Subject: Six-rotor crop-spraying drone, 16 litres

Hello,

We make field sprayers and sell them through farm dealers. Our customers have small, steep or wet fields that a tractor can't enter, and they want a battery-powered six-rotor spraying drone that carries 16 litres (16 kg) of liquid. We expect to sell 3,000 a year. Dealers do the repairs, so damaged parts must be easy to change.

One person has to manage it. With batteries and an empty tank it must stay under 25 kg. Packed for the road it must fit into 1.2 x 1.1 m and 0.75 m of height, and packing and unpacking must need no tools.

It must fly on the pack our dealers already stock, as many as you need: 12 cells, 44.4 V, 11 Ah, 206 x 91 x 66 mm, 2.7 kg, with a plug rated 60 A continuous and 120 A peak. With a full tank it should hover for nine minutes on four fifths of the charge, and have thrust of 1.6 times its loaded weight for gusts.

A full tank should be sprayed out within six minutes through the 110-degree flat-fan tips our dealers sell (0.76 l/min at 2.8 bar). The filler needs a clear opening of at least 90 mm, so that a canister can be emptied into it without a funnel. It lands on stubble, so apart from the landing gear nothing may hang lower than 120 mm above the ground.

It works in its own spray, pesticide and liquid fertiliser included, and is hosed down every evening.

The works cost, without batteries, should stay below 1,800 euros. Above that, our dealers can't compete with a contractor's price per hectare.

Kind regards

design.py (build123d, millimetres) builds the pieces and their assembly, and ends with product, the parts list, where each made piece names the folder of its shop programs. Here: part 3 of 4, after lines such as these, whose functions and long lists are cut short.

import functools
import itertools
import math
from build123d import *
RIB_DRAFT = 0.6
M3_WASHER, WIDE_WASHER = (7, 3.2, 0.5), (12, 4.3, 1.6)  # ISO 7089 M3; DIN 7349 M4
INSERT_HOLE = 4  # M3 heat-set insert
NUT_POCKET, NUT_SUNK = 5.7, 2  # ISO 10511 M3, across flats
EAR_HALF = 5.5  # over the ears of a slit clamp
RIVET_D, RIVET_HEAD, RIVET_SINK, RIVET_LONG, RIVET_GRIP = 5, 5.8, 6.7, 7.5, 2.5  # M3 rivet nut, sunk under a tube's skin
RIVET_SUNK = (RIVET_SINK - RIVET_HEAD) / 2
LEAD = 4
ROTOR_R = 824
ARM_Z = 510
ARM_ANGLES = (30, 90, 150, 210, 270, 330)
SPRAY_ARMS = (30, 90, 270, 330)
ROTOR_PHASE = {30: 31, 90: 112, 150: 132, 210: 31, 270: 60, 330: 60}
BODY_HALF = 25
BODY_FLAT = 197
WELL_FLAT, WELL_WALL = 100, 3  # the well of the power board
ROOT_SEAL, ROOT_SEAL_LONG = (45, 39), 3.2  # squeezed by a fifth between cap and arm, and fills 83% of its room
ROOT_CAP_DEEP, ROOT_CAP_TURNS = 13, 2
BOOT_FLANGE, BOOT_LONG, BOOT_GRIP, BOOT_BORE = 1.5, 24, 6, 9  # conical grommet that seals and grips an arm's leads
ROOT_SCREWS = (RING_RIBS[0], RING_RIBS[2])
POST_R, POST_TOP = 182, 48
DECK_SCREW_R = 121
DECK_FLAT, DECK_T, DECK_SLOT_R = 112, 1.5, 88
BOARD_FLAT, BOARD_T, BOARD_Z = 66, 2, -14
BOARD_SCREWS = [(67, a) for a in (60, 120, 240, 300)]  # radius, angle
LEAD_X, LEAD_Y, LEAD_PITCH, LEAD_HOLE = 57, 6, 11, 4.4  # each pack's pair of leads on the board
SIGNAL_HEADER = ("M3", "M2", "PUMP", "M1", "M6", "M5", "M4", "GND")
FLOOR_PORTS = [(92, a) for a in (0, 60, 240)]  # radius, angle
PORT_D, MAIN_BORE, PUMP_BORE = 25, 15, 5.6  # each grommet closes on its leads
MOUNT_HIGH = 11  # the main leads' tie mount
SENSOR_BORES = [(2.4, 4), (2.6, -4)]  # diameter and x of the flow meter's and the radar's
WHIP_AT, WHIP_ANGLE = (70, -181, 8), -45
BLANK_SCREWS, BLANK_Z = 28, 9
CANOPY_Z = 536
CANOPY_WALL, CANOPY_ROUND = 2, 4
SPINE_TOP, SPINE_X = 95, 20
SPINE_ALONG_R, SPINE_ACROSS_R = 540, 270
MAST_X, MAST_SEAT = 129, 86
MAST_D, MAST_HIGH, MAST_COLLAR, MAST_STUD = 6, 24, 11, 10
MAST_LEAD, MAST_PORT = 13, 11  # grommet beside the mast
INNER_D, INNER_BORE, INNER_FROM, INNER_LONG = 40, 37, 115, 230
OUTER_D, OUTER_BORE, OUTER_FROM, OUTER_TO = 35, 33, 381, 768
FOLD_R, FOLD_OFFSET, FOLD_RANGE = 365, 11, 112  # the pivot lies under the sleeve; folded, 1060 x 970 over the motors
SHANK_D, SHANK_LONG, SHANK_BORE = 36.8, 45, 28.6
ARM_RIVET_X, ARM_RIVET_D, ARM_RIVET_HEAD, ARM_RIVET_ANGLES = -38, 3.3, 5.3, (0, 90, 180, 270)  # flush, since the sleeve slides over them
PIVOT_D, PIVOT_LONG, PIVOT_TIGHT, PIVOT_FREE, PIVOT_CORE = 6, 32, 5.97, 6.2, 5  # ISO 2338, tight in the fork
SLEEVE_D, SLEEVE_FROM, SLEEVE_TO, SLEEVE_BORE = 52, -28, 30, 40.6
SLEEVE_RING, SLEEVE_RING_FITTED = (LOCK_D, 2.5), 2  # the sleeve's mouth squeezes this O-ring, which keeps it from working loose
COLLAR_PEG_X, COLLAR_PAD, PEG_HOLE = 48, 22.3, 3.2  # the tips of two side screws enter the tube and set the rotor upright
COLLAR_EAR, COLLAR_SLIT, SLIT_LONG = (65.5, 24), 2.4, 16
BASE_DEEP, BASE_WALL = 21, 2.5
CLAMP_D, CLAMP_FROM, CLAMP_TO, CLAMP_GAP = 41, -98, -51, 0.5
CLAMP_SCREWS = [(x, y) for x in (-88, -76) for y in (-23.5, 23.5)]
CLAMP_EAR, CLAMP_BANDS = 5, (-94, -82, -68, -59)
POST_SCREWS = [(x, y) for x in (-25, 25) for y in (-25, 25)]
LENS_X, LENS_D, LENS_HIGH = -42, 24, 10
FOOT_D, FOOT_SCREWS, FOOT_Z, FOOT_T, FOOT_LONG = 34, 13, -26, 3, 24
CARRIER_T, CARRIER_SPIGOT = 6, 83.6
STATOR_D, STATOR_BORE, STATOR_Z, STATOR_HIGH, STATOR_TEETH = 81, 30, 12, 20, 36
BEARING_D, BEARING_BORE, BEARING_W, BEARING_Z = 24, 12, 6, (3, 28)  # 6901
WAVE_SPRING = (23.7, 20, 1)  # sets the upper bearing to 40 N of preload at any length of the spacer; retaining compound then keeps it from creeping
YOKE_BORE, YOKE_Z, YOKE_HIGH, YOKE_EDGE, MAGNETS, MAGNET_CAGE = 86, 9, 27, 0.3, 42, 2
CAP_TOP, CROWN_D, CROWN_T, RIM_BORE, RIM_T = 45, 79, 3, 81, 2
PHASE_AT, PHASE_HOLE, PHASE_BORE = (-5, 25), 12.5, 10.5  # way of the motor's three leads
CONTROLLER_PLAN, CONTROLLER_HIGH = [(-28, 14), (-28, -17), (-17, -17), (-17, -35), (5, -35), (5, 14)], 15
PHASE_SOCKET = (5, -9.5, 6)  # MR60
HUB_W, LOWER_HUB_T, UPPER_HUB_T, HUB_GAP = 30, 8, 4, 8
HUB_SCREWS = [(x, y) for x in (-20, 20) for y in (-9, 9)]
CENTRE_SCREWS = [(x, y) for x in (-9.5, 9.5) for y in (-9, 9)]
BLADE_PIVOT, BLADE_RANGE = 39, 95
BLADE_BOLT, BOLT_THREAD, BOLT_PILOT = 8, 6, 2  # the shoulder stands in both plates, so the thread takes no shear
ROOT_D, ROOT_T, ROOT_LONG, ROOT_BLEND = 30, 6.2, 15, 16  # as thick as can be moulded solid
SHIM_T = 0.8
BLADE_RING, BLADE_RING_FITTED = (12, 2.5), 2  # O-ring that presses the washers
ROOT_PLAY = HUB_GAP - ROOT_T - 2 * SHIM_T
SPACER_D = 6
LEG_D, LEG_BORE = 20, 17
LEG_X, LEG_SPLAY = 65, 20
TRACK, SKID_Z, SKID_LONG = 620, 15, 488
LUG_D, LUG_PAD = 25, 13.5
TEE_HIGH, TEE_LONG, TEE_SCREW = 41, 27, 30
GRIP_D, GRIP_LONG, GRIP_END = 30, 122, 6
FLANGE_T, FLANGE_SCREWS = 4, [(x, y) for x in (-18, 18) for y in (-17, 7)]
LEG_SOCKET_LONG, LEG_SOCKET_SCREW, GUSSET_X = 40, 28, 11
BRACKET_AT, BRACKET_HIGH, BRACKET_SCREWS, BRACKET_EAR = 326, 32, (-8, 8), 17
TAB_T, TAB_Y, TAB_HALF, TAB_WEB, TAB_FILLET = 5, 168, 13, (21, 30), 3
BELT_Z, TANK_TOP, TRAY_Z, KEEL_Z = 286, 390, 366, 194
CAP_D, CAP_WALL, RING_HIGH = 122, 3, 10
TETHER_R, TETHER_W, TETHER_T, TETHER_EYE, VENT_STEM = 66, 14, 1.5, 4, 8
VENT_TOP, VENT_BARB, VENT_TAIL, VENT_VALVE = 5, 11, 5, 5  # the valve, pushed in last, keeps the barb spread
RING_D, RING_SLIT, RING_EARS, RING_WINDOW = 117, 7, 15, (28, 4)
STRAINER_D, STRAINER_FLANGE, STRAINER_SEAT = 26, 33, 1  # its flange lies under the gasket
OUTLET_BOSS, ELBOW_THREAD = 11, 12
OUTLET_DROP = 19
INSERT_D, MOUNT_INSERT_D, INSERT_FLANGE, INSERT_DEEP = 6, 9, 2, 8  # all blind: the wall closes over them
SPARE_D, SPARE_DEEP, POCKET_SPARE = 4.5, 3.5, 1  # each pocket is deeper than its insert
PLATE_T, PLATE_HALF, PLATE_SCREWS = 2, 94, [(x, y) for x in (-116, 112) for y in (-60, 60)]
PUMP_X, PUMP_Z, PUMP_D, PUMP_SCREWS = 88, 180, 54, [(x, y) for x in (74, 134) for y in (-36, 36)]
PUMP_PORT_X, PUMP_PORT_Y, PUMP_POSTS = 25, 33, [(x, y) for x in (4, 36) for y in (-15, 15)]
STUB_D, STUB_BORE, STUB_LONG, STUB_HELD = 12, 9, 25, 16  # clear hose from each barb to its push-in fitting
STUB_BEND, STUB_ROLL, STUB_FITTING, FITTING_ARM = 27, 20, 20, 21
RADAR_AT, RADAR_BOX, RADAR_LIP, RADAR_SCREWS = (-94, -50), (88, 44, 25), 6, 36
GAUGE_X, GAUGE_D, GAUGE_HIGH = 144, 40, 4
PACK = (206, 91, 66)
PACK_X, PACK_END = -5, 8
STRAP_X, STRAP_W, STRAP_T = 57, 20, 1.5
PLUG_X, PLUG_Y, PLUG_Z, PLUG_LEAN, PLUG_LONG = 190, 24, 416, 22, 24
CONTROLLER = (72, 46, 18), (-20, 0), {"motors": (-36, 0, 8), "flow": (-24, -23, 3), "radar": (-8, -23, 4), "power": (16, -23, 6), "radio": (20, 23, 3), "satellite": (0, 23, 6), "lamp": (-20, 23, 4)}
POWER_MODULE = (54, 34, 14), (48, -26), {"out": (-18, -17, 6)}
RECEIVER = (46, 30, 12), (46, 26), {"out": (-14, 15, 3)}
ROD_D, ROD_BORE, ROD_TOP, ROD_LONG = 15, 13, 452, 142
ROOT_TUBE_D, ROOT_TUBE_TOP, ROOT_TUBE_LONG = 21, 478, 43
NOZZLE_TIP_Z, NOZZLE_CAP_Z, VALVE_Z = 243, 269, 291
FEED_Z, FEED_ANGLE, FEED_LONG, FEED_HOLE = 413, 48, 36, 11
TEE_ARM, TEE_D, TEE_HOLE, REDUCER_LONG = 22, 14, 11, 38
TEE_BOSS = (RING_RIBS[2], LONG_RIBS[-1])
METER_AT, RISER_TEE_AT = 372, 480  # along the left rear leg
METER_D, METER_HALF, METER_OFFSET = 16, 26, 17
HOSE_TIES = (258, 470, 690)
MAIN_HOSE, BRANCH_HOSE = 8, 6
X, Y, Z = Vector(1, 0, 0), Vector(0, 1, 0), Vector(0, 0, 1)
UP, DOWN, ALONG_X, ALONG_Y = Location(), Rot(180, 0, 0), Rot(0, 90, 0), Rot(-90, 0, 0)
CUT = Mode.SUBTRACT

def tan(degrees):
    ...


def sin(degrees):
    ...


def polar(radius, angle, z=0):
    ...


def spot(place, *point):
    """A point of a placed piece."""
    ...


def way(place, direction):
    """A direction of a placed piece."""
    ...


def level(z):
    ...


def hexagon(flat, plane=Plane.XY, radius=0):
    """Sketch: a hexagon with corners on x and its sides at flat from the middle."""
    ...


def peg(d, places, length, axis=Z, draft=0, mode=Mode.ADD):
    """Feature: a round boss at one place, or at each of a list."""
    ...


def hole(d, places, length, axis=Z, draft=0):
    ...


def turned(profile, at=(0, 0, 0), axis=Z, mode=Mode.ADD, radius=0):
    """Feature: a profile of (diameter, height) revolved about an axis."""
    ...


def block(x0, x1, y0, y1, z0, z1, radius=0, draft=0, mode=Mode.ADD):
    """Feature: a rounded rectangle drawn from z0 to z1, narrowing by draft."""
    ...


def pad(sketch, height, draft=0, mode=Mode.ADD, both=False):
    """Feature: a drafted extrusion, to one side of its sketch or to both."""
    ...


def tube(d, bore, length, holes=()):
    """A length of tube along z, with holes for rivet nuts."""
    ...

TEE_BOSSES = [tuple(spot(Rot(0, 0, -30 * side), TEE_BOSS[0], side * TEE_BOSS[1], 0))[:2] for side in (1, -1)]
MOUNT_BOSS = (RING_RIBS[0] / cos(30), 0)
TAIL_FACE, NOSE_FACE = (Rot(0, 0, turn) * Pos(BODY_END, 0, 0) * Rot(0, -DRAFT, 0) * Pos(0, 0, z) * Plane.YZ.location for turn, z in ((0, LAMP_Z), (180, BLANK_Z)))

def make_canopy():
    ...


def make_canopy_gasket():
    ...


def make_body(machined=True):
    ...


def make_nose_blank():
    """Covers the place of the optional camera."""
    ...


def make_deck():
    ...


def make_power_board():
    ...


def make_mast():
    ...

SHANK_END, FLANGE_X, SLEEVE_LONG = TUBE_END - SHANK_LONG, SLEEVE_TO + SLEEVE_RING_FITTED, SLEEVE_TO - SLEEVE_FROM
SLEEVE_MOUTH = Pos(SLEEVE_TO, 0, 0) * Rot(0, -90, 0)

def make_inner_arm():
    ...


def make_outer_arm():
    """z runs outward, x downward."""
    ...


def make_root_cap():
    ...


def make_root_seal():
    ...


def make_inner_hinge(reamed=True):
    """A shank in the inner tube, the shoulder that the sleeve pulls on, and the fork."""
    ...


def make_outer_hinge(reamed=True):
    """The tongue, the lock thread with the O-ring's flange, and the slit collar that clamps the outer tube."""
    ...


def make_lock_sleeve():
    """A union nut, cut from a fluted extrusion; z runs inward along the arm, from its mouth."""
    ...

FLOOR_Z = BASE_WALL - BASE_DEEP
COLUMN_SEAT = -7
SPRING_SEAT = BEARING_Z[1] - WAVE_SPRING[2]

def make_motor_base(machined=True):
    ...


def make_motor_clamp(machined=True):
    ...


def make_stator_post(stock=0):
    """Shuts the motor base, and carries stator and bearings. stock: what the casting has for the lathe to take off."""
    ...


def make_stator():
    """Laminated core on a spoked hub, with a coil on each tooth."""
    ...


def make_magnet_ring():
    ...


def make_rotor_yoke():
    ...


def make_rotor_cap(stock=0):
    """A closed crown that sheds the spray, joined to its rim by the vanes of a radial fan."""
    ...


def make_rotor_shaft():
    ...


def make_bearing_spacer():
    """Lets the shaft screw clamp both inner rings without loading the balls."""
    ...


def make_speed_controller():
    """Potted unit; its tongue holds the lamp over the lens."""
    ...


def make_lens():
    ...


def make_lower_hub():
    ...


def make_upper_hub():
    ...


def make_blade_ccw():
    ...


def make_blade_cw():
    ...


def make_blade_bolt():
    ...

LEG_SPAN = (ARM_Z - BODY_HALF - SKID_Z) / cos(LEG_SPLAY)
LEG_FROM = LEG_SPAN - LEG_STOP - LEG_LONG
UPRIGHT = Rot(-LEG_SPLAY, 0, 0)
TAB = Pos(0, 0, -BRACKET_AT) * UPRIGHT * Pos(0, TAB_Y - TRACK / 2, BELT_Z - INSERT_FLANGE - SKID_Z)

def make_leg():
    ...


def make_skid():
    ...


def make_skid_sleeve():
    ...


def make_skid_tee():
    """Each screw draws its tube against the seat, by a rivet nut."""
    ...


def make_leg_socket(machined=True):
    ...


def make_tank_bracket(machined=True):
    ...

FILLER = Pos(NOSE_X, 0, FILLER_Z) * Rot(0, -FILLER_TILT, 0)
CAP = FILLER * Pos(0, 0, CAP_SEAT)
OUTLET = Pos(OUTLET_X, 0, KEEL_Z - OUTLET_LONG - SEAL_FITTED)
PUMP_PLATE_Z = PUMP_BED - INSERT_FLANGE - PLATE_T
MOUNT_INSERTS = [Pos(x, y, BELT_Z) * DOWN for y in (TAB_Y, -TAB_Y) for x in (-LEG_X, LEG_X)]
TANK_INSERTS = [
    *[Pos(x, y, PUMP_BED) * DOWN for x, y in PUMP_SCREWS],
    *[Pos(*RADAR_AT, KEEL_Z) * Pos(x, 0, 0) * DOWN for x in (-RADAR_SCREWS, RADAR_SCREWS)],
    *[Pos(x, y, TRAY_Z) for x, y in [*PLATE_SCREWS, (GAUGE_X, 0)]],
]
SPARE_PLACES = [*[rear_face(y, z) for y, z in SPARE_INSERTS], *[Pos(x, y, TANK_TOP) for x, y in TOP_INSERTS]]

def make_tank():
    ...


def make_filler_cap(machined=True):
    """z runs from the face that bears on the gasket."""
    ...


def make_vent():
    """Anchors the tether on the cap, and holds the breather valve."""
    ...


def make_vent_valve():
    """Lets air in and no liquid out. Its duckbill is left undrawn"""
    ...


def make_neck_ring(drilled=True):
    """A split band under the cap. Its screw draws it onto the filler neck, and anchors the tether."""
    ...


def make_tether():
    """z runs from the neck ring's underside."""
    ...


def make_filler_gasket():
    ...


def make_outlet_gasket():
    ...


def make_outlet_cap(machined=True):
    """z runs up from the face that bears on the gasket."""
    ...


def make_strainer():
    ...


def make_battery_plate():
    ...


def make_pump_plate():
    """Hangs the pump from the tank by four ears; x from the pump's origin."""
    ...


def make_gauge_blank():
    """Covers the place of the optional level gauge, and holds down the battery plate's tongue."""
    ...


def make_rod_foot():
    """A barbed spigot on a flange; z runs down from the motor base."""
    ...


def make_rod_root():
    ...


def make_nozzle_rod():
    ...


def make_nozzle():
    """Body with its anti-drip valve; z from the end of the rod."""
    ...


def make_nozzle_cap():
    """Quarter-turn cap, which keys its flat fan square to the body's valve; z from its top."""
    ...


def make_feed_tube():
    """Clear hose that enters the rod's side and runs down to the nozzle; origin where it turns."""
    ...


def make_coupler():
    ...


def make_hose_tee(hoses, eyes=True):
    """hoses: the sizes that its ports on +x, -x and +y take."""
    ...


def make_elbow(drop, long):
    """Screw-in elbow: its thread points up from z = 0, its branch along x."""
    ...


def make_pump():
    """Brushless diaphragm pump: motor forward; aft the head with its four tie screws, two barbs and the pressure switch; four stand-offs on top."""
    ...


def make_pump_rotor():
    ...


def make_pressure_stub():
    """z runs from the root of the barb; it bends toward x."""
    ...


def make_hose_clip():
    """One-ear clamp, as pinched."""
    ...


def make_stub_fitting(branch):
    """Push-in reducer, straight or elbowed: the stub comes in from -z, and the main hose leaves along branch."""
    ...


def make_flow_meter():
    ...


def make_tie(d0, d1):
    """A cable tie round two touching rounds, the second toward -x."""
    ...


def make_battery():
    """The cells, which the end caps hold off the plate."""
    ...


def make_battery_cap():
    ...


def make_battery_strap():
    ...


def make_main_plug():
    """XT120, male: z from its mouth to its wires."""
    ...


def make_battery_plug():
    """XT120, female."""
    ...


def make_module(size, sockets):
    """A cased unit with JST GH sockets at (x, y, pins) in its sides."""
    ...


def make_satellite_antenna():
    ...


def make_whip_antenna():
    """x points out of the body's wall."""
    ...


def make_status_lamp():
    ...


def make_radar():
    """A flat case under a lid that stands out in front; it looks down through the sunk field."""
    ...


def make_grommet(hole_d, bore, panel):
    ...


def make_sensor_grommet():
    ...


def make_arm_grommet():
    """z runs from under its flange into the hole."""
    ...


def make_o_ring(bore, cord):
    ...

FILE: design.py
def make_rivet_nut():
    """M3 with a small countersunk head; z from the tube's skin. The bulge behind the wall is left off"""
    top, neck, grip, foot = (-RIVET_SUNK - z for z in (0, (RIVET_HEAD - RIVET_D) / 2, RIVET_GRIP, RIVET_LONG))
    with BuildPart() as part:
        turned([(4, top), (RIVET_HEAD, top), (RIVET_D, neck), (RIVET_D, foot), (3, foot), (3, grip), (4, grip)])
    return part.part


def make_arm_rivet():
    """Countersunk blind rivet as set, filling its hole; z from the arm's axis."""
    wall, skin = SHANK_BORE / 2 + 0.3, INNER_D / 2
    with BuildPart() as part:
        turned([(0, wall - 2.5), (ARM_RIVET_D - 1, wall - 2.5), (ARM_RIVET_D + 1.2, wall - 1), (ARM_RIVET_D + 1.2, wall), (ARM_RIVET_D, wall + 0.08),
                (ARM_RIVET_D, skin - (ARM_RIVET_HEAD - ARM_RIVET_D) / 2), (ARM_RIVET_HEAD, skin), (0, skin)])
        hole(1.6, (0, 0, skin), 3, -Z)
    return part.part


def make_pivot_pin():
    """ISO 2338."""
    with BuildPart() as part:
        peg(PIVOT_D, (0, 0, 0), PIVOT_LONG)
        chamfer(part.edges().filter_by(GeomType.CIRCLE), 0.3)
    return part.part


def make_cap_screw(d, length):
    """ISO 4762."""
    head, key = {3: (5.5, 2.5), 4: (7, 3), 5: (8.5, 4)}[d]
    with BuildPart() as part:
        turned([(0, -length), (d, -length), (d, 0), (head, 0), (head, 0.9 * d), (0.9 * head, d), (0, d)])
        pad(hexagon(key / 2, level(d)), -0.55 * d, mode=CUT)
    return part.part


def make_button_screw(d, length):
    """ISO 7380."""
    with BuildPart() as part:
        turned([(0, -length), (d, -length), (d, 0), (1.9 * d, 0), (1.9 * d, 0.08 * d), (1.6 * d, 0.3 * d), (0.9 * d, 0.55 * d), (0, 0.55 * d)])
        pad(hexagon(0.31 * d, level(0.55 * d)), -0.35 * d, mode=CUT)
    return part.part


def make_tapping_screw(length):
    """ST2.9, pan head."""
    with BuildPart() as part:
        turned([(0, -length), (0.6, -length), (2.9, 2.3 - length), (2.9, 0), (5.5, 0), (5.5, 1.4), (3.6, 2.4), (0, 2.4)])
    return part.part


def make_nut(d, flats, high, collar=0):
    """ISO 4032; with a collar, ISO 10511."""
    with BuildPart() as part:
        extrude(hexagon(flats / 2), high)
        if collar:
            peg(flats - 0.5, (0, 0, high), collar, draft=15)
        hole(d, (0, 0, 0), high + collar)
    return part.part


def make_insert(length):
    """Heat-set, M3."""
    with BuildPart() as part:
        turned([(3, 0), (INSERT_HOLE, 0), (INSERT_HOLE, -length), (3, -length)])
    return part.part


def make_tie_mount():
    """Saddle for the tie that takes the pull on the main leads; z runs down from the body."""
    with BuildPart() as part:
        block(-16, 5, -5, 5, 0, 2, 2)
        block(-15, -5, -5, 5, 2, MOUNT_HIGH)
        block(-13, -7, -5, 5, MOUNT_HIGH - 3.5, MOUNT_HIGH - 1.5, mode=CUT)
        hole(3.2, (0, 0, 0), 2)
    return part.part


def make_tank_insert(flange, thick, d=INSERT_D, thread=4, deep=INSERT_DEEP):
    """Closed-end insert; z from the tank's skin. The barbs that the wall closes over are left off"""
    with BuildPart() as part:
        turned([(0, -deep), (d, -deep), (d, 0), (flange, 0), (flange, thick), (thread, thick), (thread, 1 - deep), (0, 1 - deep)])
    return part.part


# Where the pieces stand

ARMS = [Rot(0, 0, a) * Pos(0, 0, ARM_Z) for a in ARM_ANGLES]
FOLDS = [arm * Pos(FOLD_R, 0, 0) for arm in ARMS]
MOTORS = [arm * Pos(ROTOR_R, 0, 0) for arm in ARMS]
ROTORS = [motor * Rot(0, 0, ROTOR_PHASE[a] - a) for motor, a in zip(MOTORS, ARM_ANGLES)]
HUB_FACE = CAP_TOP + LOWER_HUB_T
HUB_TOP = HUB_FACE + HUB_GAP + UPPER_HUB_T
BLADES = [rotor * Rot(0, 0, turn) * Pos(BLADE_PIVOT, 0, HUB_FACE + HUB_GAP / 2) for rotor in ROTORS for turn in (0, 180)]
ROOT_FIXINGS = [arm * turn * Pos(x, 0, 0) for arm in ARMS for turn in (UP, DOWN) for x in ROOT_SCREWS]
COLLAR_FIXINGS = [fold * Pos(COLLAR_PEG_X, 0, 0) * ALONG_Y * turn * Pos(0, 0, COLLAR_PAD) for fold in FOLDS for turn in (UP, DOWN)]
COLLAR_EARS = [fold * Pos(COLLAR_EAR[0], 0, COLLAR_EAR[1]) * ALONG_Y for fold in FOLDS]
RIVETS = [fold * Rot(a, 0, 0) * Pos(ARM_RIVET_X, 0, 0) for fold in FOLDS for a in ARM_RIVET_ANGLES]
BOOTS = [arm * Pos(x, 0, 0) * ALONG_X * turn for arm in ARMS for x, turn in ((WELL_FLAT, UP), (OUTER_TO, DOWN))]
PORTS = [Pos(polar(r, a, ARM_Z - BODY_HALF)) for r, a in FLOOR_PORTS]
SPRAYERS = [ARM_ANGLES.index(a) for a in SPRAY_ARMS]
RED_LAMPS = (0, 5)
RODS = [MOTORS[k] * Pos(0, 0, -ARM_Z) for k in SPRAYERS]
FANS = [Pos(polar(ROTOR_R, a)) * Rot(0, 0, math.copysign(90, sin(a))) for a in SPRAY_ARMS]  # each nozzle is set with its fan across the line of flight
COUPLERS = [rod * Pos(0, 0, FEED_Z) * Rot(0, -FEED_ANGLE, 0) * Pos(0, 0, FEED_LONG) for rod in RODS]

SKIDS = [Rot(0, 0, turn) * Pos(0, TRACK / 2, SKID_Z) * Rot(LEG_SPLAY, 0, 0) for turn in (0, 180)]
LEGS = [skid * Pos(x, 0, 0) for skid in SKIDS for x in (-LEG_X, LEG_X)]

RIGHT_REAR, LEFT_REAR, LEFT_FRONT = LEGS[1:]
FLANGE_HOLES = [leg * Pos(0, 0, LEG_SPAN) * UPRIGHT * Pos(x, y, 0) for leg in LEGS for x, y in FLANGE_SCREWS]
SOCKET_FIXINGS = [leg * Pos(0, 0, LEG_SPAN - LEG_SOCKET_SCREW) * Rot(0, 0, a) * ALONG_X for leg in LEGS for a in (90, 270)]
TEE_FIXINGS = [leg * Pos(0, 0, z) * ALONG_Y for leg in LEGS for z in (0, TEE_SCREW)]
BRACKET_EARS = [leg * Pos(0, -BRACKET_EAR, BRACKET_AT + z) * ALONG_X for leg in LEGS for z in BRACKET_SCREWS]

CENTRE, ON_WASHER = Pos(0, 0, ARM_Z), Pos(0, 0, WIDE_WASHER[2])
DECK_TOP = ARM_Z + BODY_HALF + DECK_T
TIE_MOUNT = Pos(*MOUNT_BOSS, ARM_Z - BODY_HALF) * DOWN
MAST = Pos(MAST_X, 0, CANOPY_Z + MAST_SEAT)
WHIP = CENTRE * Pos(*WHIP_AT) * Rot(0, 0, WHIP_ANGLE)
TAIL, NOSE = CENTRE * TAIL_FACE, CENTRE * NOSE_FACE
SPINE_SLOPE = Vector((MAST_X - MAST_LEAD - SPINE_X) / SPINE_ALONG_R, MAST_LEAD / SPINE_ACROSS_R, 1)
SPINE_DROP = (SPINE_SLOPE.X**2 * SPINE_ALONG_R + SPINE_SLOPE.Y**2 * SPINE_ACROSS_R) / 2
LEAD_GROMMET = Plane((MAST_X - MAST_LEAD, MAST_LEAD, CANOPY_Z + SPINE_TOP - SPINE_DROP - CANOPY_WALL / 2), z_dir=SPINE_SLOPE).location

RING_FACES = [FILLER * Pos(-TETHER_R, 0, RING_HIGH / 2) * ALONG_Y * turn * Pos(0, 0, (RING_EARS - RING_HIGH * tan(RIB_DRAFT)) / 2) for turn in (UP, DOWN)]
PUMP = Pos(PUMP_X, 0, PUMP_Z)
PUMP_FIXINGS = [Pos(x, y, PUMP_PLATE_Z) * DOWN for x, y in PUMP_SCREWS]
STUBS = [PUMP * Plane((PUMP_PORT_X, side * PUMP_PORT_Y, 0), -X, side * Y).location * Rot(0, 0, -STUB_ROLL) for side in (1, -1)]
PUMP_ELBOW = STUBS[0] * Pos(0, 0, STUB_LONG + FITTING_ARM)
PUMP_REDUCER = STUBS[1] * Pos(0, 0, STUB_LONG) * Rot(0, STUB_BEND, 0) * Pos(0, 0, STUB_LONG + FITTING_ARM)
RADAR = Pos(*RADAR_AT, KEEL_Z - INSERT_FLANGE)
RADAR_FIXINGS = [RADAR * Pos(x, 0, -PLATE_T) * DOWN for x in (-RADAR_SCREWS, RADAR_SCREWS)]
METER = LEFT_REAR * Pos((LEG_D + METER_D) / 2, 0, METER_AT) * Rot(0, 0, 180)
RISER_TEE = LEFT_REAR * Plane(((LUG_D + 1.4 + TEE_D) / 2, 0, RISER_TEE_AT), Y, -X).location
ARM_TEES = [CENTRE * Rot(0, 0, -30 * side) * Pos(TEE_BOSS[0] + TEE_HOLE, side * (TEE_BOSS[1] - TEE_HOLE), -BODY_HALF - TEE_D / 2) * turn for side, turn in ((1, UP), (-1, DOWN))]
PLATE_Z = TRAY_Z + INSERT_FLANGE
PLATE_FIXINGS = [Pos(x, y, PLATE_Z + PLATE_T) for x, y in PLATE_SCREWS]
PACKS = [Pos(PACK_X, side * (PACK[1] + 1) / 2, PLATE_Z + PLATE_T) for side in (-1, 1)]
PLUGS = [Pos(PLUG_X, side * PLUG_Y, PLUG_Z) * Rot(0, -PLUG_LEAN, 0) for side in (-1, 1)]


# Wiring and hoses
#
# VBAT  two 12S packs in parallel, each on its own 60 A plug and AWG8 pair: 44.4 V, 2 x 51 A at take-off, 2 x 23 A with the tank empty.
#       Each pack's protection board starts softly and cuts a short at the whole voltage; the drives have no fuse that could stop them in flight.
#       Pulling both plugs cuts every drive; the radio disarms them.
#       Each speed controller hangs on an XT90 (J11 to J16) by AWG12 silicone wire, which bears 38 A: 17 A in hover, 24 A at rated torque. Its throttle is on J21 to J26.
#       It feeds its lamp, and its stator through an MR60: 26 A rms at rated torque. 4600 rpm take 38 V of back EMF and 4 V in the winding.
# VPUMP from VBAT through F1 (5 A) to J2: the pump's own driver, 1.4 A, with its throttle on J5.
# VAUX  from VBAT through F2 (2 A) to J3: the power module, 0.15 A.
# +5V   from the power module (3 A) to the flight controller, and on to receiver, satellite antenna, status lamp, flow meter and radar: 1.1 A, on two contacts each way.

COLOURS = ("red", "black", "white", "yellow", "green", "blue", "orange", "brown")


def end(copy, by, place, at, out, **more):
    return {"on": copy, "by": by, "at": spot(place, *at), "out": way(place, out), **more}


def on_board(reference):
    return {"board": "Power board-1", "ref": reference}


def socket(copy, module, name):
    (long, wide, high), at, sockets = module
    x, y, pins = sockets[name]
    out = X * math.copysign(1, x) if abs(x) == long / 2 else Y * math.copysign(1, y)
    return end(copy, f"JST GH {pins}", Pos(*at, DECK_TOP), (x, y, high / 2), out, row=Z.cross(out), keyed="labelled socket")


def controller_socket(name):
    return socket("Flight controller-1", CONTROLLER, name)


def tie(copy, place, at, along):
    return {"tie": copy, "at": spot(place, *at), "along": way(place, along)}


def gland(copy, place, at, **more):
    """A grommet's hold on the leads that run along its z."""
    return {"by": copy, "at": spot(place, *at), "along": way(place, Z), **more}


def leg_ties(copy, place, x, y, **heights):
    return {name: tie(copy, place, (x, y, z), Z) for name, z in heights.items()}


def cores(nets, amps=0.1):
    return [[net, str(k + 1), str(k + 1), COLOURS[k], amps] for k, net in enumerate(nets)]


def link(name, after, a, b, via, cable, holds=None):
    """One cable or hose from end a to end b."""
    return {"name": name, "after": after, "ends": {"a": a, "b": b}, "holds": holds or {}, "runs": [["a", *via, "b"]], "cables": [{**cable, "from": "a", "to": "b"}]}


def signal_cable(nets, amps=0.1):
    return {"kind": f"{len(nets)}x0.08 cable", "d": 1.8 + 0.2 * len(nets), "cores": cores(nets, amps)}


def hose(d):
    return {"kind": "black PU hose", "d": d}


def arm_harness(k):
    """Gripped at both ends of the arm, with 36 of slack between for the 24 that the fold takes."""
    n, arm, nozzle = k + 1, ARMS[k], (0, 0, BOOT_LONG - BOOT_GRIP / 2)
    well, tip = f"Arm grommet-{2 * k + 1}", f"Arm grommet-{2 * k + 2}"
    return {
        "name": f"Arm {n}", "after": f"@arm {n}",
        "ends": {"esc": end(f"Speed controller-{n}", "lead", MOTORS[k], (CONTROLLER_PLAN[0][0], 0, FLOOR_Z + 10), -X),
                 "power": {**on_board(f"J1{n}"), "keyed": "faces its own arm", "after": well}, "signal": {**on_board(f"J2{n}"), "keyed": "numbered sleeve", "after": well}},
        "holds": {"tip": gland(tip, BOOTS[2 * k + 1], nozzle), "well": gland(well, BOOTS[2 * k], nozzle, after=well)},
        "runs": [["esc", 53, "tip"], {"via": ["tip", 662, *[spot(arm, FOLD_R + x, -7, 0) for x in (FLANGE_X, ARM_RIVET_X)], "well"], "cover": "braid"},
                 ["well", 37, "power"], ["well", 110, spot(arm, WELL_FLAT, 0, 6), spot(arm, 45, 0, 12), "signal"]],
        "wires": [["VBAT", "esc.1", "power.2", "AWG12 red silicone", 24], ["GND", "esc.2", "power.1", "AWG12 black silicone", 24],
                  [f"M{n}", "esc.3", "signal.1", "AWG26 white silicone", 0.01], ["GND", "esc.4", "signal.2", "AWG26 black silicone", 0.01]],
    }


def phase_harness(k):
    n, motor = k + 1, MOTORS[k]
    return {
        "name": f"Phases {n}", "after": f"Speed controller-{n}",
        "ends": {"coils": end(f"Stator-{n}", "lead", motor, (*PHASE_AT, STATOR_Z), -Z),
                 "esc": end(f"Speed controller-{n}", "MR60", motor * Pos(0, 0, FLOOR_Z), PHASE_SOCKET, X, row=way(motor, Y), fitted_in_place=True)},
        "runs": [["coils", 100, *[spot(motor, *p) for p in ((*PHASE_AT, 1), (9, 20, -11), (25, 12, -9), (34, 0, -10))], "esc"]],
        "wires": [[f"{phase}{n}", f"coils.{i + 1}", f"esc.{i + 1}", f"AWG12 {colour} silicone", 26] for i, (phase, colour) in enumerate(zip("UVW", ("red", "yellow", "blue")))],
    }


def battery_harness(k):
    n, side = k + 1, 2 * k - 1
    return {
        "name": f"Battery lead {n}", "after": f"Battery plug-{n}",
        "ends": {"pack": end(f"Battery cap-{2 * k + 1}", "lead", PACKS[k], (PACK[0] / 2, side * 30, 28), X),
                 "plug": end(f"Main plug-{n}", "XT90", PLUGS[k], (0, 0, 4 - PLUG_LONG), -Z, drawn=f"Battery plug-{n}", row=Y, **MAIN_CONTACT)},
        "runs": [["pack", 148, (135, side * 70, 394), (170, side * 48, 376), "plug"]],
        "wires": [[net, f"pack.{pin}", f"plug.{pin}", wire, PACK_AMPS] for net, pin, wire in PACK_WIRES],
    }


def branch_hose(i, tee, *via, tied=True):
    """From a tee along the underside of an arm to its nozzle rod. It passes under the pivot, so folding doesn't pull on it."""
    k, (inner, middle, outer) = SPRAYERS[i], HOSE_TIES
    holds = {name: tie(f"{piece}-{k + 1}", ARMS[k], (r, 0, -(d + BRANCH_HOSE) / 2 - 0.3), X)
             for name, piece, r, d in (("inner", "Inner arm", inner, INNER_D), ("middle", "Outer arm", middle, OUTER_D), ("outer", "Outer arm", outer, OUTER_D))}
    under_pivot = spot(FOLDS[k], 0, FOLD_OFFSET, -(SLEEVE_D + BRANCH_HOSE) / 2)
    run = [*via, *(["inner", middle - inner + 5, under_pivot, "middle", outer - middle + 1] if tied else []), "outer", 89]
    holds = holds if tied else {"outer": holds["outer"]}
    return link(f"Nozzle hose {i + 1}", f"Coupler-{i + 1}", tee, end(f"Coupler-{i + 1}", "fitting", COUPLERS[i], (0, 0, REDUCER_LONG), Z), run, hose(BRANCH_HOSE), holds)


def tee_port(copy, place, axis):
    return end(copy, "fitting", place, axis * TEE_ARM, axis)


def floor_port(k, z):
    return polar(*FLOOR_PORTS[k], ARM_Z + z)


MAIN_CONTACT = {"amps": 60, "keyed": "either pack fits either plug"}
PACK_WIRES, PACK_AMPS = [("VBAT", 2, "AWG8 red silicone"), ("GND", 1, "AWG8 black silicone")], 51
LEFT_TEE, RIGHT_TEE, LEG_TEE = ("Arm tee-1", ARM_TEES[0]), ("Branch tee-1", ARM_TEES[1]), ("Riser tee-1", RISER_TEE)
ON_LEG, MID_FLOOR = LEG_D / 2 + 1.8, WELL_WALL / 2
METER_PORT, RADAR_PORT = ({"port": gland("Sensor grommet-1", PORTS[2], (x, 0, MID_FLOOR))} for d, x in SENSOR_BORES)

HARNESSES = [
    *[arm_harness(k) for k in range(6)],
    *[phase_harness(k) for k in range(6)],
    *[battery_harness(k) for k in (0, 1)],
    # Soldered to the board on the bench. Its plugs pass the floor's port before the split grommet is closed, and come out that way for service.
    {"name": "Main leads", "after": "Power board-1",
     "ends": {"board1": on_board("J1"), "board2": on_board("J6"),
              **{f"plug{k + 1}": end(f"Battery plug-{k + 1}", "XT90", PLUGS[k], (0, 0, PLUG_LONG), Z, drawn=f"Main plug-{k + 1}", row=Y, **MAIN_CONTACT) for k in (0, 1)}},
     "holds": {"port": gland("Grommet-1", PORTS[0], (0, 0, MID_FLOOR), after="Grommet-1"), "tie": {**tie("Tie mount-1", TIE_MOUNT, (-10, 0, MOUNT_HIGH + 8), X), "after": "Mount screw-1"}},
     "runs": [*[[f"board{n}", 85, (72, y, ARM_Z + 14), "port"] for n, y in ((1, -LEAD_Y), (2, LEAD_Y))], ["port", 51, "tie"], ["tie", 78, "plug1"], ["tie", 78, "plug2"]],
     "wires": [[net, f"board{n}.{pin}", f"plug{n}.{pin}", wire, PACK_AMPS] for n in (1, 2) for net, pin, wire in PACK_WIRES]},
    {"name": "Pump lead", "after": "Flange screw-1",
     "ends": {"pump": end("Pump-1", "lead", PUMP, (-20, 19.1, 19.1), Vector(0, 1, 0.2).normalized()), "power": on_board("J2"), "signal": {**on_board("J5"), "keyed": "numbered sleeve"}},
     "holds": {**leg_ties("Leg-2", RIGHT_REAR, -ON_LEG - 1, 0, low=276, middle=375, high=440), "port": gland("Pump grommet-1", PORTS[1], (0, 0, MID_FLOOR))},
     "runs": [{"via": ["pump", 237, (62, 125, 213), "low", 100, spot(RIGHT_REAR, -17, 0, BRACKET_AT), "middle", 66, "high", 115, floor_port(1, -BODY_HALF - 12), "port"], "cover": "braid"},
              ["port", 76, polar(74, 60, ARM_Z + 21), "power"], ["port", 96, polar(60, 48, ARM_Z + 14), "signal"]],
     "wires": [["VPUMP", "pump.1", "power.2", "AWG18 red silicone", 1.4], ["GND", "pump.2", "power.1", "AWG18 black silicone", 1.4],
               ["PUMP", "pump.3", "signal.1", "AWG26 white silicone", 0.01], ["GND", "pump.4", "signal.2", "AWG26 black silicone", 0.01]]},
    {"name": "Throttles", "after": "Arm tee screw-1", "ends": {"board": on_board("J4"), "fc": {**controller_socket("motors"), "after": "Flight controller-1"}},
     "runs": [["board", 85, (-DECK_SLOT_R, 0, DECK_TOP - 2), "fc"]],
     "wires": [[net, f"board.{k + 1}", f"fc.{pin}", f"AWG28 {colour}", 0.01]
               for k, (net, pin, colour) in enumerate(zip(SIGNAL_HEADER, (3, 2, 7, 1, 6, 5, 4, 8), (*COLOURS[2:], "grey", "black")))]},
    {"name": "Power module lead", "after": "Arm tee screw-1",
     "ends": {"module": end("Power module-1", "lead", Pos(*POWER_MODULE[1], DECK_TOP), (0, -POWER_MODULE[0][1] / 2, 8), -Y), "board": on_board("J3")},
     "runs": [["module", 115, polar(DECK_SLOT_R, 300, DECK_TOP), "board"]],
     "wires": [["VAUX", "module.1", "board.2", "AWG20 red silicone", 0.15], ["GND", "module.2", "board.1", "AWG20 black silicone", 0.15]]},
    link("Controller supply", "Flight controller-1", socket("Power module-1", POWER_MODULE, "out"), controller_socket("power"), [80, (13, -66, DECK_TOP + 8)],
         signal_cable(("+5V", "+5V", "ISENSE", "VSENSE", "GND", "GND"), 0.55)),
    link("Radio lead", "Flight controller-1", socket("Receiver-1", RECEIVER, "out"), controller_socket("radio"), [75, (16, 63, DECK_TOP + 7)], signal_cable(("+5V", "GND", "SBUS"), 0.15)),
    link("Aerial lead", "Flight controller-1", end("Whip antenna-1", "lead", WHIP, (-6, 0, 0), -X), end("Receiver-1", "U.FL", Pos(*RECEIVER[1], DECK_TOP), (RECEIVER[0][0] / 2, 0, 6), X, exit=-Y),
         [145, (62, -160, DECK_TOP + 6), "tape", 90], {"kind": "coax", "d": 1.13}, {"tape": {"by": "tape", "on": "Deck-1", "at": (86, -60, DECK_TOP + 0.8), "along": Y}}),
    link("Lamp lead", "Flight controller-1", end("Status lamp-1", "lead", TAIL, (0, 0, -5), -Z), controller_socket("lamp"),
         [140, (168, 8, DECK_TOP + 5), "tape", 170, (0, 85, DECK_TOP + 5)], signal_cable(("+5V", "GND", "SCL", "SDA")),
         {"tape": {"by": "tape", "on": "Deck-1", "at": (82, 58, DECK_TOP + 1.6), "along": polar(1, 160)}}),
    link("Satellite lead", "Flight controller-1", end("Satellite antenna-1", "lead", MAST, (16, 12, MAST_HIGH + 8), -Z), controller_socket("satellite"),
         [49, "grommet", 210, (50, 55, DECK_TOP + 40), (-15, 60, DECK_TOP + 20)], signal_cable(("+5V", "GND", "TX", "RX", "SCL", "SDA")),
         {"grommet": {"by": "Lead grommet-1", "at": LEAD_GROMMET.position, "along": way(LEAD_GROMMET, -Z), "after": "@canopy"}}),
    link("Flow meter lead", "Flight controller-1", end("Flow meter-1", "lead", METER, (-METER_OFFSET - 15.5, 0, 0), -X), controller_socket("flow"),
         [85, "low", 41, "high", 120, spot(LEFT_FRONT, -17, 0, 462), "port", 110, floor_port(2, BODY_HALF) + X * 4], signal_cable(("+5V", "GND", "FLOW"), 0.01),
         leg_ties("Leg-4", LEFT_FRONT, -ON_LEG, 0, low=395, high=435) | METER_PORT),
    link("Radar lead", "Flight controller-1", end("Radar-1", "lead", RADAR, (-RADAR_SCREWS, -RADAR_BOX[1] / 2, -5), -Y), controller_socket("radar"),
         [188, (-112, -150, 206), "low", 127, spot(LEFT_FRONT, 17, 0, BRACKET_AT), "middle", 41, "high", 130, "port", 115, floor_port(2, BODY_HALF) - X * 4],
         signal_cable(("+5V", "GND", "CANH", "CANL"), 0.3), leg_ties("Leg-4", LEFT_FRONT, ON_LEG, 0, low=255, middle=380, high=420) | RADAR_PORT),

    link("Suction hose", "Flange screw-1", end("Outlet elbow-1", "fitting", OUTLET, (TEE_ARM + 4, 0, -OUTLET_BOSS - OUTLET_DROP), X), tee_port("Pump elbow-1", PUMP_ELBOW, X), [192], hose(MAIN_HOSE)),
    link("Pressure hose", "Meter tie-1", tee_port("Pump reducer-1", PUMP_REDUCER, Z), end("Flow meter-1", "fitting", METER, (0, 0, -METER_HALF), -Z),
         [152, (64, -165, 208), (57, -214, 243), "tie", 66], hose(MAIN_HOSE), leg_ties("Leg-3", LEFT_REAR, (LEG_D + MAIN_HOSE) / 2 + 0.3, 0, tie=280)),
    link("Riser hose", "Meter tie-1", end("Flow meter-1", "fitting", METER, (0, 0, METER_HALF), Z), tee_port(*LEG_TEE, Y), [61], hose(MAIN_HOSE)),
    link("Left feed hose", "Arm tee screw-1", tee_port(*LEG_TEE, -X), tee_port(*LEFT_TEE, -X), [150, (78, -78, 462)], hose(MAIN_HOSE)),
    link("Cross hose", "Arm tee screw-1", tee_port(*LEFT_TEE, Y), tee_port(*RIGHT_TEE, Y), [108], hose(MAIN_HOSE)),
    branch_hose(0, tee_port(*RIGHT_TEE, X), 65),
    branch_hose(1, tee_port(*RIGHT_TEE, -X), 334, (70, 52, 472), (5, 120, 464), (0, 200, 466)),
    branch_hose(2, tee_port(*LEG_TEE, X), 530, (42, -260, 460), (25, -470, 463), tied=False),
    branch_hose(3, tee_port(*LEFT_TEE, X), 65),
]


if __name__ == "__main__":
    inner_arm, outer_arm, root_cap, root_seal = make_inner_arm(), make_outer_arm(), make_root_cap(), make_root_seal()
    inner_hinge, outer_hinge, sleeve, pivot = make_inner_hinge(), make_outer_hinge(), make_lock_sleeve(), make_pivot_pin()
    base, clamp, post, controller, lens = make_motor_base(), make_motor_clamp(), make_stator_post(), make_speed_controller(), make_lens()
    stator, magnets, yoke, rotor_cap, shaft = make_stator(), make_magnet_ring(), make_rotor_yoke(), make_rotor_cap(), make_rotor_shaft()
    outer_ring, inner_ring = tube(BEARING_D, 15.9, BEARING_W), tube(15.8, BEARING_BORE, BEARING_W)
    lower_hub, upper_hub, blade_ccw, blade_cw, blade_bolt = make_lower_hub(), make_upper_hub(), make_blade_ccw(), make_blade_cw(), make_blade_bolt()
    spacer, shim, retainer = tube(SPACER_D, 3.2, HUB_GAP), tube(ROOT_D - 2, BLADE_BOLT + 0.2, SHIM_T), tube(15, 5.3, 1.2)
    leg, skid, grip, tee, leg_socket, bracket = make_leg(), make_skid(), make_skid_sleeve(), make_skid_tee(), make_leg_socket(), make_tank_bracket()
    foot, root, rod, nozzle, nozzle_cap, feed, coupler = make_rod_foot(), make_rod_root(), make_nozzle_rod(), make_nozzle(), make_nozzle_cap(), make_feed_tube(), make_coupler()
    hose_clip, meter_tie = make_hose_clip(), make_tie(LEG_D, METER_D)
    battery, battery_cap, strap, main_plug, battery_plug = make_battery(), make_battery_cap(), make_battery_strap(), make_main_plug(), make_battery_plug()
    insert, tank_insert = make_insert(6), make_tank_insert(12, INSERT_FLANGE)
    spare_insert, mount_insert = make_tank_insert(7, 1, SPARE_D, 3, SPARE_DEEP), make_tank_insert(18, INSERT_FLANGE, MOUNT_INSERT_D, 5)
    arm_grommet, arm_rivet, sleeve_ring = make_arm_grommet(), make_arm_rivet(), make_o_ring(*SLEEVE_RING)
    short_insert, rivet_nut, bearing_spacer, wave_spring = make_insert(4), make_rivet_nut(), make_bearing_spacer(), tube(*WAVE_SPRING)
    blade_ring, phase_grommet = make_o_ring(*BLADE_RING), make_grommet(PHASE_HOLE, PHASE_BORE, 3)
    m3x6, m3x8, m3x10, m3x12, m3x14, m3x16, m3x30 = (make_button_screw(3, length) for length in (6, 8, 10, 12, 14, 16, 30))
    m4x10, m5x10, m5x12 = make_button_screw(4, 10), make_button_screw(5, 10), make_button_screw(5, 12)
    clamp_screw, m3_nut = make_cap_screw(3, 12), make_nut(3, 5.5, 2.4, 1.6)
    m3_washer, wide_washer = tube(*M3_WASHER), tube(*WIDE_WASHER)
    short_tapper, long_tapper = make_tapping_screw(9.5), make_tapping_screw(22)

    assembly = Compound(children=[
        CENTRE * make_body(),  # Body-1
        Pos(0, 0, CANOPY_Z) * make_canopy(),  # Canopy-1
        Pos(0, 0, ARM_Z + BODY_HALF) * make_canopy_gasket(),  # Canopy gasket-1
        *[Pos(polar(POST_R, a, ARM_Z + POST_TOP)) * insert for a in ARM_ANGLES],  # Canopy insert
        *[Pos(polar(POST_R, a, ARM_Z + POST_TOP + CANOPY_WALL)) * m3_washer for a in ARM_ANGLES],  # Canopy washer
        *[Pos(polar(POST_R, a, ARM_Z + POST_TOP + CANOPY_WALL + M3_WASHER[2])) * m3x8 for a in ARM_ANGLES],  # Canopy screw
        NOSE * make_nose_blank(),  # Nose blank-1
        *[NOSE * Pos(x, 0, 0) * short_insert for x in (-BLANK_SCREWS, BLANK_SCREWS)],  # Blank insert
        *[NOSE * Pos(x, 0, 2.5) * m3x6 for x in (-BLANK_SCREWS, BLANK_SCREWS)],  # Blank screw
        TAIL * make_status_lamp(),  # Status lamp-1
        WHIP * make_whip_antenna(),  # Whip antenna-1
        PORTS[0] * make_grommet(PORT_D, MAIN_BORE, WELL_WALL),  # Grommet-1
        PORTS[1] * make_grommet(PORT_D, PUMP_BORE, WELL_WALL),  # Pump grommet-1
        PORTS[2] * make_sensor_grommet(),  # Sensor grommet-1
        TIE_MOUNT * make_tie_mount(),  # Tie mount-1
        TIE_MOUNT * Pos(0, 0, 2) * short_tapper,  # Mount screw-1
        Pos(0, 0, ARM_Z + BOARD_Z) * make_power_board(),  # Power board-1
        *[Pos(polar(r, a, ARM_Z + BOARD_Z + BOARD_T)) * short_tapper for r, a in BOARD_SCREWS],  # Board screw
        Pos(0, 0, ARM_Z + BODY_HALF) * make_deck(),  # Deck-1
        *[Pos(polar(DECK_SCREW_R, a + 30, ARM_Z + BODY_HALF)) * insert for a in ARM_ANGLES],  # Deck insert
        *[Pos(polar(DECK_SCREW_R, a + 30, DECK_TOP)) * m3x10 for a in ARM_ANGLES],  # Deck screw
        Pos(*CONTROLLER[1], DECK_TOP) * make_module(CONTROLLER[0], CONTROLLER[2]),  # Flight controller-1
        Pos(*POWER_MODULE[1], DECK_TOP) * make_module(POWER_MODULE[0], POWER_MODULE[2]),  # Power module-1
        Pos(*RECEIVER[1], DECK_TOP) * make_module(RECEIVER[0], RECEIVER[2]),  # Receiver-1
        MAST * make_mast(),  # Mast-1
        MAST * Pos(0, 0, -CANOPY_WALL) * DOWN * make_nut(6, 10, 5.2, 1.8),  # Mast nut-1
        MAST * Pos(0, 0, MAST_HIGH) * make_satellite_antenna(),  # Satellite antenna-1
        LEAD_GROMMET * Pos(0, 0, -CANOPY_WALL / 2) * make_grommet(MAST_PORT, 3, CANOPY_WALL),  # Lead grommet-1

        *[arm * Pos(INNER_FROM, 0, 0) * Plane((0, 0, 0), Z, X).location * inner_arm for arm in ARMS],  # Inner arm
        *[arm * Pos(BODY_FLAT, 0, 0) * ALONG_X * root_cap for arm in ARMS],  # Root cap
        *[arm * Pos(BODY_FLAT + ROOT_CAP_DEEP - ROOT_SEAL_LONG, 0, 0) * ALONG_X * root_seal for arm in ARMS],  # Root seal
        *[place * Pos(0, 0, INNER_D / 2) * rivet_nut for place in ROOT_FIXINGS],  # Root nut
        *[place * Pos(0, 0, BODY_HALF) * m3x12 for place in ROOT_FIXINGS],  # Root screw
        *[fold * inner_hinge for fold in FOLDS],  # Inner hinge
        *[place * arm_rivet for place in RIVETS],  # Arm rivet
        *[fold * Pos(0, FOLD_OFFSET, -PIVOT_LONG / 2) * pivot for fold in FOLDS],  # Pivot pin
        *[fold * outer_hinge for fold in FOLDS],  # Outer hinge
        *[fold * SLEEVE_MOUTH * sleeve for fold in FOLDS],  # Lock sleeve
        *[fold * Pos(SLEEVE_TO + SLEEVE_RING_FITTED / 2, 0, 0) * ALONG_X * sleeve_ring for fold in FOLDS],  # Sleeve ring
        *[arm * Pos(OUTER_FROM, 0, 0) * ALONG_X * outer_arm for arm in ARMS],  # Outer arm
        *[place * short_insert for place in COLLAR_FIXINGS],  # Collar insert
        *[place * m3x6 for place in COLLAR_FIXINGS],  # Side screw
        *[place * Pos(0, 0, EAR_HALF) * m3x14 for place in COLLAR_EARS],  # Collar screw
        *[place * Pos(0, 0, NUT_SUNK - EAR_HALF) * DOWN * m3_nut for place in COLLAR_EARS],  # Collar nut
        *[place * arm_grommet for place in BOOTS],  # Arm grommet

        *[motor * base for motor in MOTORS],  # Motor base
        *[motor * clamp for motor in MOTORS],  # Motor clamp
        *[motor * Pos(x, y, CLAMP_GAP + CLAMP_EAR) * clamp_screw for motor in MOTORS for x, y in CLAMP_SCREWS],  # Clamp screw
        *[motor * Pos(0, 0, FLOOR_Z) * controller for motor in MOTORS],  # Speed controller
        *[MOTORS[k] * Pos(LENS_X, 0, -BASE_DEEP) * DOWN * lens for k in RED_LAMPS],  # Red lens
        *[MOTORS[k] * Pos(LENS_X, 0, -BASE_DEEP) * DOWN * lens for k in range(6) if k not in RED_LAMPS],  # Green lens
        *[motor * post for motor in MOTORS],  # Stator post
        *[motor * Pos(*PHASE_AT, CARRIER_T) * DOWN * phase_grommet for motor in MOTORS],  # Phase grommet
        *[motor * Pos(x, y, COLUMN_SEAT) * DOWN * clamp_screw for motor in MOTORS for x, y in POST_SCREWS],  # Post screw
        *[motor * Pos(0, 0, STATOR_Z) * stator for motor in MOTORS],  # Stator
        *[motor * Pos(0, 0, z) * outer_ring for motor in MOTORS for z in BEARING_Z],  # Bearing outer ring
        *[motor * Pos(0, 0, z) * inner_ring for motor in MOTORS for z in BEARING_Z],  # Bearing inner ring
        *[motor * Pos(0, 0, BEARING_Z[0] + BEARING_W) * bearing_spacer for motor in MOTORS],  # Bearing spacer
        *[motor * Pos(0, 0, SPRING_SEAT) * wave_spring for motor in MOTORS],  # Wave washer
        *[rotor * shaft for rotor in ROTORS],  # Rotor shaft
        *[rotor * rotor_cap for rotor in ROTORS],  # Rotor cap
        *[rotor * Pos(0, 0, YOKE_Z) * yoke for rotor in ROTORS],  # Rotor yoke
        *[rotor * Pos(0, 0, STATOR_Z) * magnets for rotor in ROTORS],  # Magnet ring
        *[rotor * Pos(0, 0, BEARING_Z[0]) * DOWN * retainer for rotor in ROTORS],  # Shaft washer
        *[rotor * Pos(0, 0, BEARING_Z[0] - 1.2) * DOWN * m5x10 for rotor in ROTORS],  # Shaft screw

        *[rotor * Pos(0, 0, CAP_TOP) * lower_hub for rotor in ROTORS],  # Lower hub
        *[rotor * Pos(0, 0, HUB_FACE + HUB_GAP) * upper_hub for rotor in ROTORS],  # Upper hub
        *[rotor * Pos(x, y, HUB_FACE) * spacer for rotor in ROTORS for x, y in HUB_SCREWS],  # Hub spacer
        *[rotor * Pos(x, y, HUB_TOP) * m3x30 for rotor in ROTORS for x, y in HUB_SCREWS],  # Hub screw
        *[rotor * Pos(x, y, HUB_FACE) * m3x16 for rotor in ROTORS for x, y in CENTRE_SCREWS],  # Centre screw
        *[place * Pos(0, 0, -ROOT_PLAY / 2) * blade_ccw for k, place in enumerate(BLADES) if k % 4 < 2],  # Blade CCW
        *[place * Pos(0, 0, -ROOT_PLAY / 2) * blade_cw for k, place in enumerate(BLADES) if k % 4 >= 2],  # Blade CW
        *[place * Pos(0, 0, (HUB_GAP - BLADE_RING_FITTED) / 2 - SHIM_T) * blade_ring for place in BLADES],  # Blade ring
        *[place * turn * Pos(0, 0, HUB_GAP / 2 - SHIM_T) * shim for place in BLADES for turn in (DOWN, UP)],  # Blade washer
        *[place * Pos(0, 0, HUB_GAP / 2 + UPPER_HUB_T) * blade_bolt for place in BLADES],  # Blade bolt

        *[place * Pos(0, 0, LEG_FROM) * leg for place in LEGS],  # Leg
        *[place * Pos(0, 0, LEG_SPAN) * leg_socket for place in LEGS],  # Leg socket
        *[place * DOWN * insert for place in FLANGE_HOLES],  # Flange insert
        *[place * DOWN * Pos(0, 0, FLANGE_T) * m3x10 for place in FLANGE_HOLES],  # Flange screw

        *[place * Pos(0, 0, LEG_D / 2) * rivet_nut for place in SOCKET_FIXINGS],  # Socket nut
        *[place * Pos(0, 0, LUG_PAD) * m3x10 for place in SOCKET_FIXINGS],  # Socket screw
        *[place * tee for place in LEGS],  # Skid tee
        *[place * Pos(0, 0, LEG_D / 2) * rivet_nut for place in TEE_FIXINGS],  # Tee nut
        *[place * Pos(0, 0, LUG_PAD) * m3x10 for place in TEE_FIXINGS],  # Tee screw
        *[place * Pos(0, 0, EAR_HALF) * m3x14 for place in BRACKET_EARS],  # Ear screw
        *[place * Pos(0, 0, NUT_SUNK - EAR_HALF) * DOWN * m3_nut for place in BRACKET_EARS],  # Ear nut
        *[place * Pos(-SKID_LONG / 2, 0, 0) * ALONG_X * skid for place in SKIDS],  # Skid
        *[place * Rot(0, 0, a) * Pos(-SKID_LONG / 2 - GRIP_END, 0, 0) * ALONG_X * grip for place in SKIDS for a in (0, 180)],  # Skid sleeve
        *[place * Pos(0, 0, BRACKET_AT) * bracket for place in LEGS],  # Tank bracket
        *[place * Pos(0, 0, BRACKET_AT) * TAB * DOWN * Pos(0, 0, TAB_T) * m5x12 for place in LEGS],  # Tank screw

        UP * make_tank(),  # Tank-1
        *[place * mount_insert for place in MOUNT_INSERTS],  # Mount insert
        *[place * tank_insert for place in TANK_INSERTS],  # Tank insert
        *[place * spare_insert for place in SPARE_PLACES],  # Spare insert
        FILLER * make_neck_ring(),  # Neck ring-1
        FILLER * make_tether(),  # Tether-1
        RING_FACES[0] * make_button_screw(3, 20),  # Ring screw-1
        RING_FACES[1] * m3_nut,  # Ring nut-1
        CAP * make_filler_cap(),  # Filler cap-1
        CAP * DOWN * make_filler_gasket(),  # Filler gasket-1
        CAP * Pos(0, 0, CAP_WALL) * make_vent(),  # Vent-1
        CAP * Pos(0, 0, CAP_WALL + VENT_TOP) * make_vent_valve(),  # Vent valve-1
        OUTLET * make_outlet_cap(),  # Outlet cap-1
        OUTLET * make_outlet_gasket(),  # Outlet gasket-1
        OUTLET * Pos(0, 0, -STRAINER_SEAT) * make_strainer(),  # Strainer-1
        OUTLET * Pos(0, 0, -OUTLET_BOSS) * make_elbow(OUTLET_DROP, TEE_ARM + 4),  # Outlet elbow-1
        PUMP * make_pump(),  # Pump-1
        PUMP * make_pump_rotor(),  # Pump rotor-1
        Pos(PUMP_X, 0, PUMP_PLATE_Z) * make_pump_plate(),  # Pump plate-1
        *[Pos(PUMP_X + x, y, PUMP_PLATE_Z + PLATE_T) * m3x8 for x, y in PUMP_POSTS],  # Standoff screw
        *[place * wide_washer for place in PUMP_FIXINGS],  # Pump washer
        *[place * ON_WASHER * m4x10 for place in PUMP_FIXINGS],  # Pump screw
        STUBS[0] * tube(STUB_D, STUB_BORE, STUB_LONG + STUB_HELD),  # Suction stub-1
        STUBS[1] * make_pressure_stub(),  # Pressure stub-1
        *[place * Pos(0, 0, 1) * hose_clip for place in STUBS],  # Hose clip
        PUMP_ELBOW * make_stub_fitting(X),  # Pump elbow-1
        PUMP_REDUCER * make_stub_fitting(Z),  # Pump reducer-1
        RADAR * make_radar(),  # Radar-1
        *[place * wide_washer for place in RADAR_FIXINGS],  # Radar washer
        *[place * ON_WASHER * m4x10 for place in RADAR_FIXINGS],  # Radar screw
        METER * make_flow_meter(),  # Flow meter-1
        *[METER * Pos((LEG_D + METER_D) / 2, 0, z) * meter_tie for z in (-19, 19)],  # Meter tie
        RISER_TEE * make_hose_tee((BRANCH_HOSE, MAIN_HOSE, MAIN_HOSE), eyes=False),  # Riser tee-1
        LEFT_REAR * Pos(-0.5, 0, RISER_TEE_AT - 15) * Rot(0, 0, 180) * make_tie(LUG_D + 2.4, TEE_D),  # Tee tie-1
        ARM_TEES[0] * make_hose_tee((BRANCH_HOSE, MAIN_HOSE, MAIN_HOSE)),  # Arm tee-1
        ARM_TEES[1] * make_hose_tee((BRANCH_HOSE, BRANCH_HOSE, MAIN_HOSE)),  # Branch tee-1
        *[Pos(x, y, ARM_Z - BODY_HALF - TEE_D) * DOWN * long_tapper for x, y in TEE_BOSSES],  # Arm tee screw

        *[MOTORS[k] * Pos(0, 0, FOOT_Z) * DOWN * foot for k in SPRAYERS],  # Rod foot
        *[MOTORS[k] * Pos(0, y, FOOT_Z - FOOT_T) * DOWN * m3x8 for k in SPRAYERS for y in (-FOOT_SCREWS, FOOT_SCREWS)],  # Foot screw
        *[place * Pos(0, 0, ROOT_TUBE_TOP - ROOT_TUBE_LONG) * root for place in RODS],  # Rod root
        *[place * Pos(0, 0, ROD_TOP - ROD_LONG) * rod for place in RODS],  # Nozzle rod
        *[place * Pos(0, 0, ROD_TOP - ROD_LONG) * nozzle for place in FANS],  # Nozzle
        *[place * Pos(0, 0, NOZZLE_CAP_Z) * nozzle_cap for place in FANS],  # Nozzle cap
        *[place * Pos(0, 0, FEED_Z) * feed for place in RODS],  # Feed tube
        *[place * coupler for place in COUPLERS],  # Coupler

        Pos(0, 0, PLATE_Z) * make_battery_plate(),  # Battery plate-1
        *[place * wide_washer for place in PLATE_FIXINGS],  # Plate washer
        *[place * ON_WASHER * m4x10 for place in PLATE_FIXINGS],  # Plate screw
        Pos(GAUGE_X, 0, PLATE_Z + PLATE_T) * make_gauge_blank(),  # Gauge blank-1
        Pos(GAUGE_X, 0, PLATE_Z + PLATE_T + GAUGE_HIGH) * make_button_screw(4, 12),  # Gauge screw-1
        *[place * battery for place in PACKS],  # Battery
        *[place * Rot(0, 0, a) * Pos(PACK[0] / 2 - PACK_END, 0, 0) * battery_cap for place in PACKS for a in (0, 180)],  # Battery cap
        *[Pos(PACK_X + x, 0, PLATE_Z) * strap for x in (-STRAP_X, STRAP_X)],  # Battery strap
        *[place * main_plug for place in PLUGS],  # Main plug
        *[place * battery_plug for place in PLUGS],  # Battery plug
    ])

    def made(name, material, finish, **more):
        return {name: {"folder": name.lower().replace(" ", "_"), "material": material, "finish": finish, **more}}

    def unit(what, finish, material, grams, **more):
        return {"bought": what, "finish": finish, "material": material, "grams": grams, **more}

    def standard(size, *names, finish="stainless steel"):
        return {name: {"bought": size, "finish": finish} for name in names}

    def thread(male, d, pitch, start, end):
        return {"male": male, "d": d, "pitch": pitch, "from": start, "to": end}

    def share(name, k, count=1):
        """The copies of a piece that belong to the k-th arm, leg or nozzle."""
        return [f"{name}-{k * count + i + 1}" for i in range(count)]

    def every(name, count):
        return share(name, 0, count)

    def put(copies, side=None, travel=30):
        return {"put": [copies] if isinstance(copies, str) else copies, **({"from": side, "travel": travel} if side is not None else {})}

    def screw_on(copy, place, side, travel):
        return {**put(copy, side, travel), "lead": LEAD, "at": place.position}

    def set_nuts(copies):
        """Each rivet nut goes into its tube from outside."""
        fixings = {"Root nut": ROOT_FIXINGS, "Socket nut": SOCKET_FIXINGS, "Tee nut": TEE_FIXINGS}
        places = {copy: place for name, each in fixings.items() for copy, place in zip(every(name, len(each)), each)}
        return [put(copy, way(places[copy], Z), 10) for copy in copies]

    def blades_of(k):
        return share("Blade CW" if k % 2 else "Blade CCW", k // 2, 2)

    def lens_of(k):
        return f"Red lens-{RED_LAMPS.index(k) + 1}" if k in RED_LAMPS else f"Green lens-{k}"

    NYLON = "PA6-GF30"
    BLACK, ANODISED, PAINTED = "#1d1e20 plastic", "#1d1e20 anodised aluminium", "#242527 paint"
    MOTOR = "frameless outrunner motor 8120, 120 rpm/V, 36N42P, 50 V 2600 W"
    PUMP_UNIT = "diaphragm pump 5 L/min with brushless motor and driver, 48 V 60 W"
    NOZZLE_UNIT = "anti-drip nozzle with strainer, cap and 110 degree fan tip"  # 0.76 L/min at 2.8 bar; push-in collets take the rod and the hose
    PACK_UNIT = "lithium polymer battery 12S 44.4 V 11 Ah with protection board and thermistor"

    pieces = {
        **made("Body", NYLON, BLACK),
        **made("Canopy", "ABS", "#22c81e paint"),
        **made("Canopy gasket", "foam", "black foam"),
        **made("Nose blank", NYLON, BLACK),
        **made("Deck", "aluminium 5052-H32", ANODISED),
        **made("Power board", "FR4", "black"),
        **made("Mast", "aluminium 6061-T6", ANODISED, threads=[thread(True, MAST_D, 1, Z * z, Z * (z + MAST_STUD)) for z in (-MAST_STUD, MAST_HIGH)]),
        **made("Inner arm", "aluminium 6061-T6", ANODISED),
        **made("Root cap", "PA6", BLACK),
        **made("Root seal", "silicone", "black rubber"),
        **made("Inner hinge", NYLON, BLACK),
        **made("Outer hinge", NYLON, BLACK),
        **made("Lock sleeve", "aluminium 6061-T6", ANODISED),
        **made("Outer arm", "aluminium 7075-T6", ANODISED),
        **made("Motor base", "aluminium A380", PAINTED),
        **made("Motor clamp", "aluminium A380", PAINTED),
        **made("Stator post", "aluminium A380", PAINTED),
        **made("Rotor cap", "aluminium A380", PAINTED),
        **made("Rotor yoke", "mild steel S235", PAINTED),
        **made("Rotor shaft", "stainless steel 303", "stainless steel"),
        **made("Bearing spacer", "aluminium 6061-T6", "aluminium"),
        **made("Red lens", "PC", "#e8806a plastic", folder="lens"),
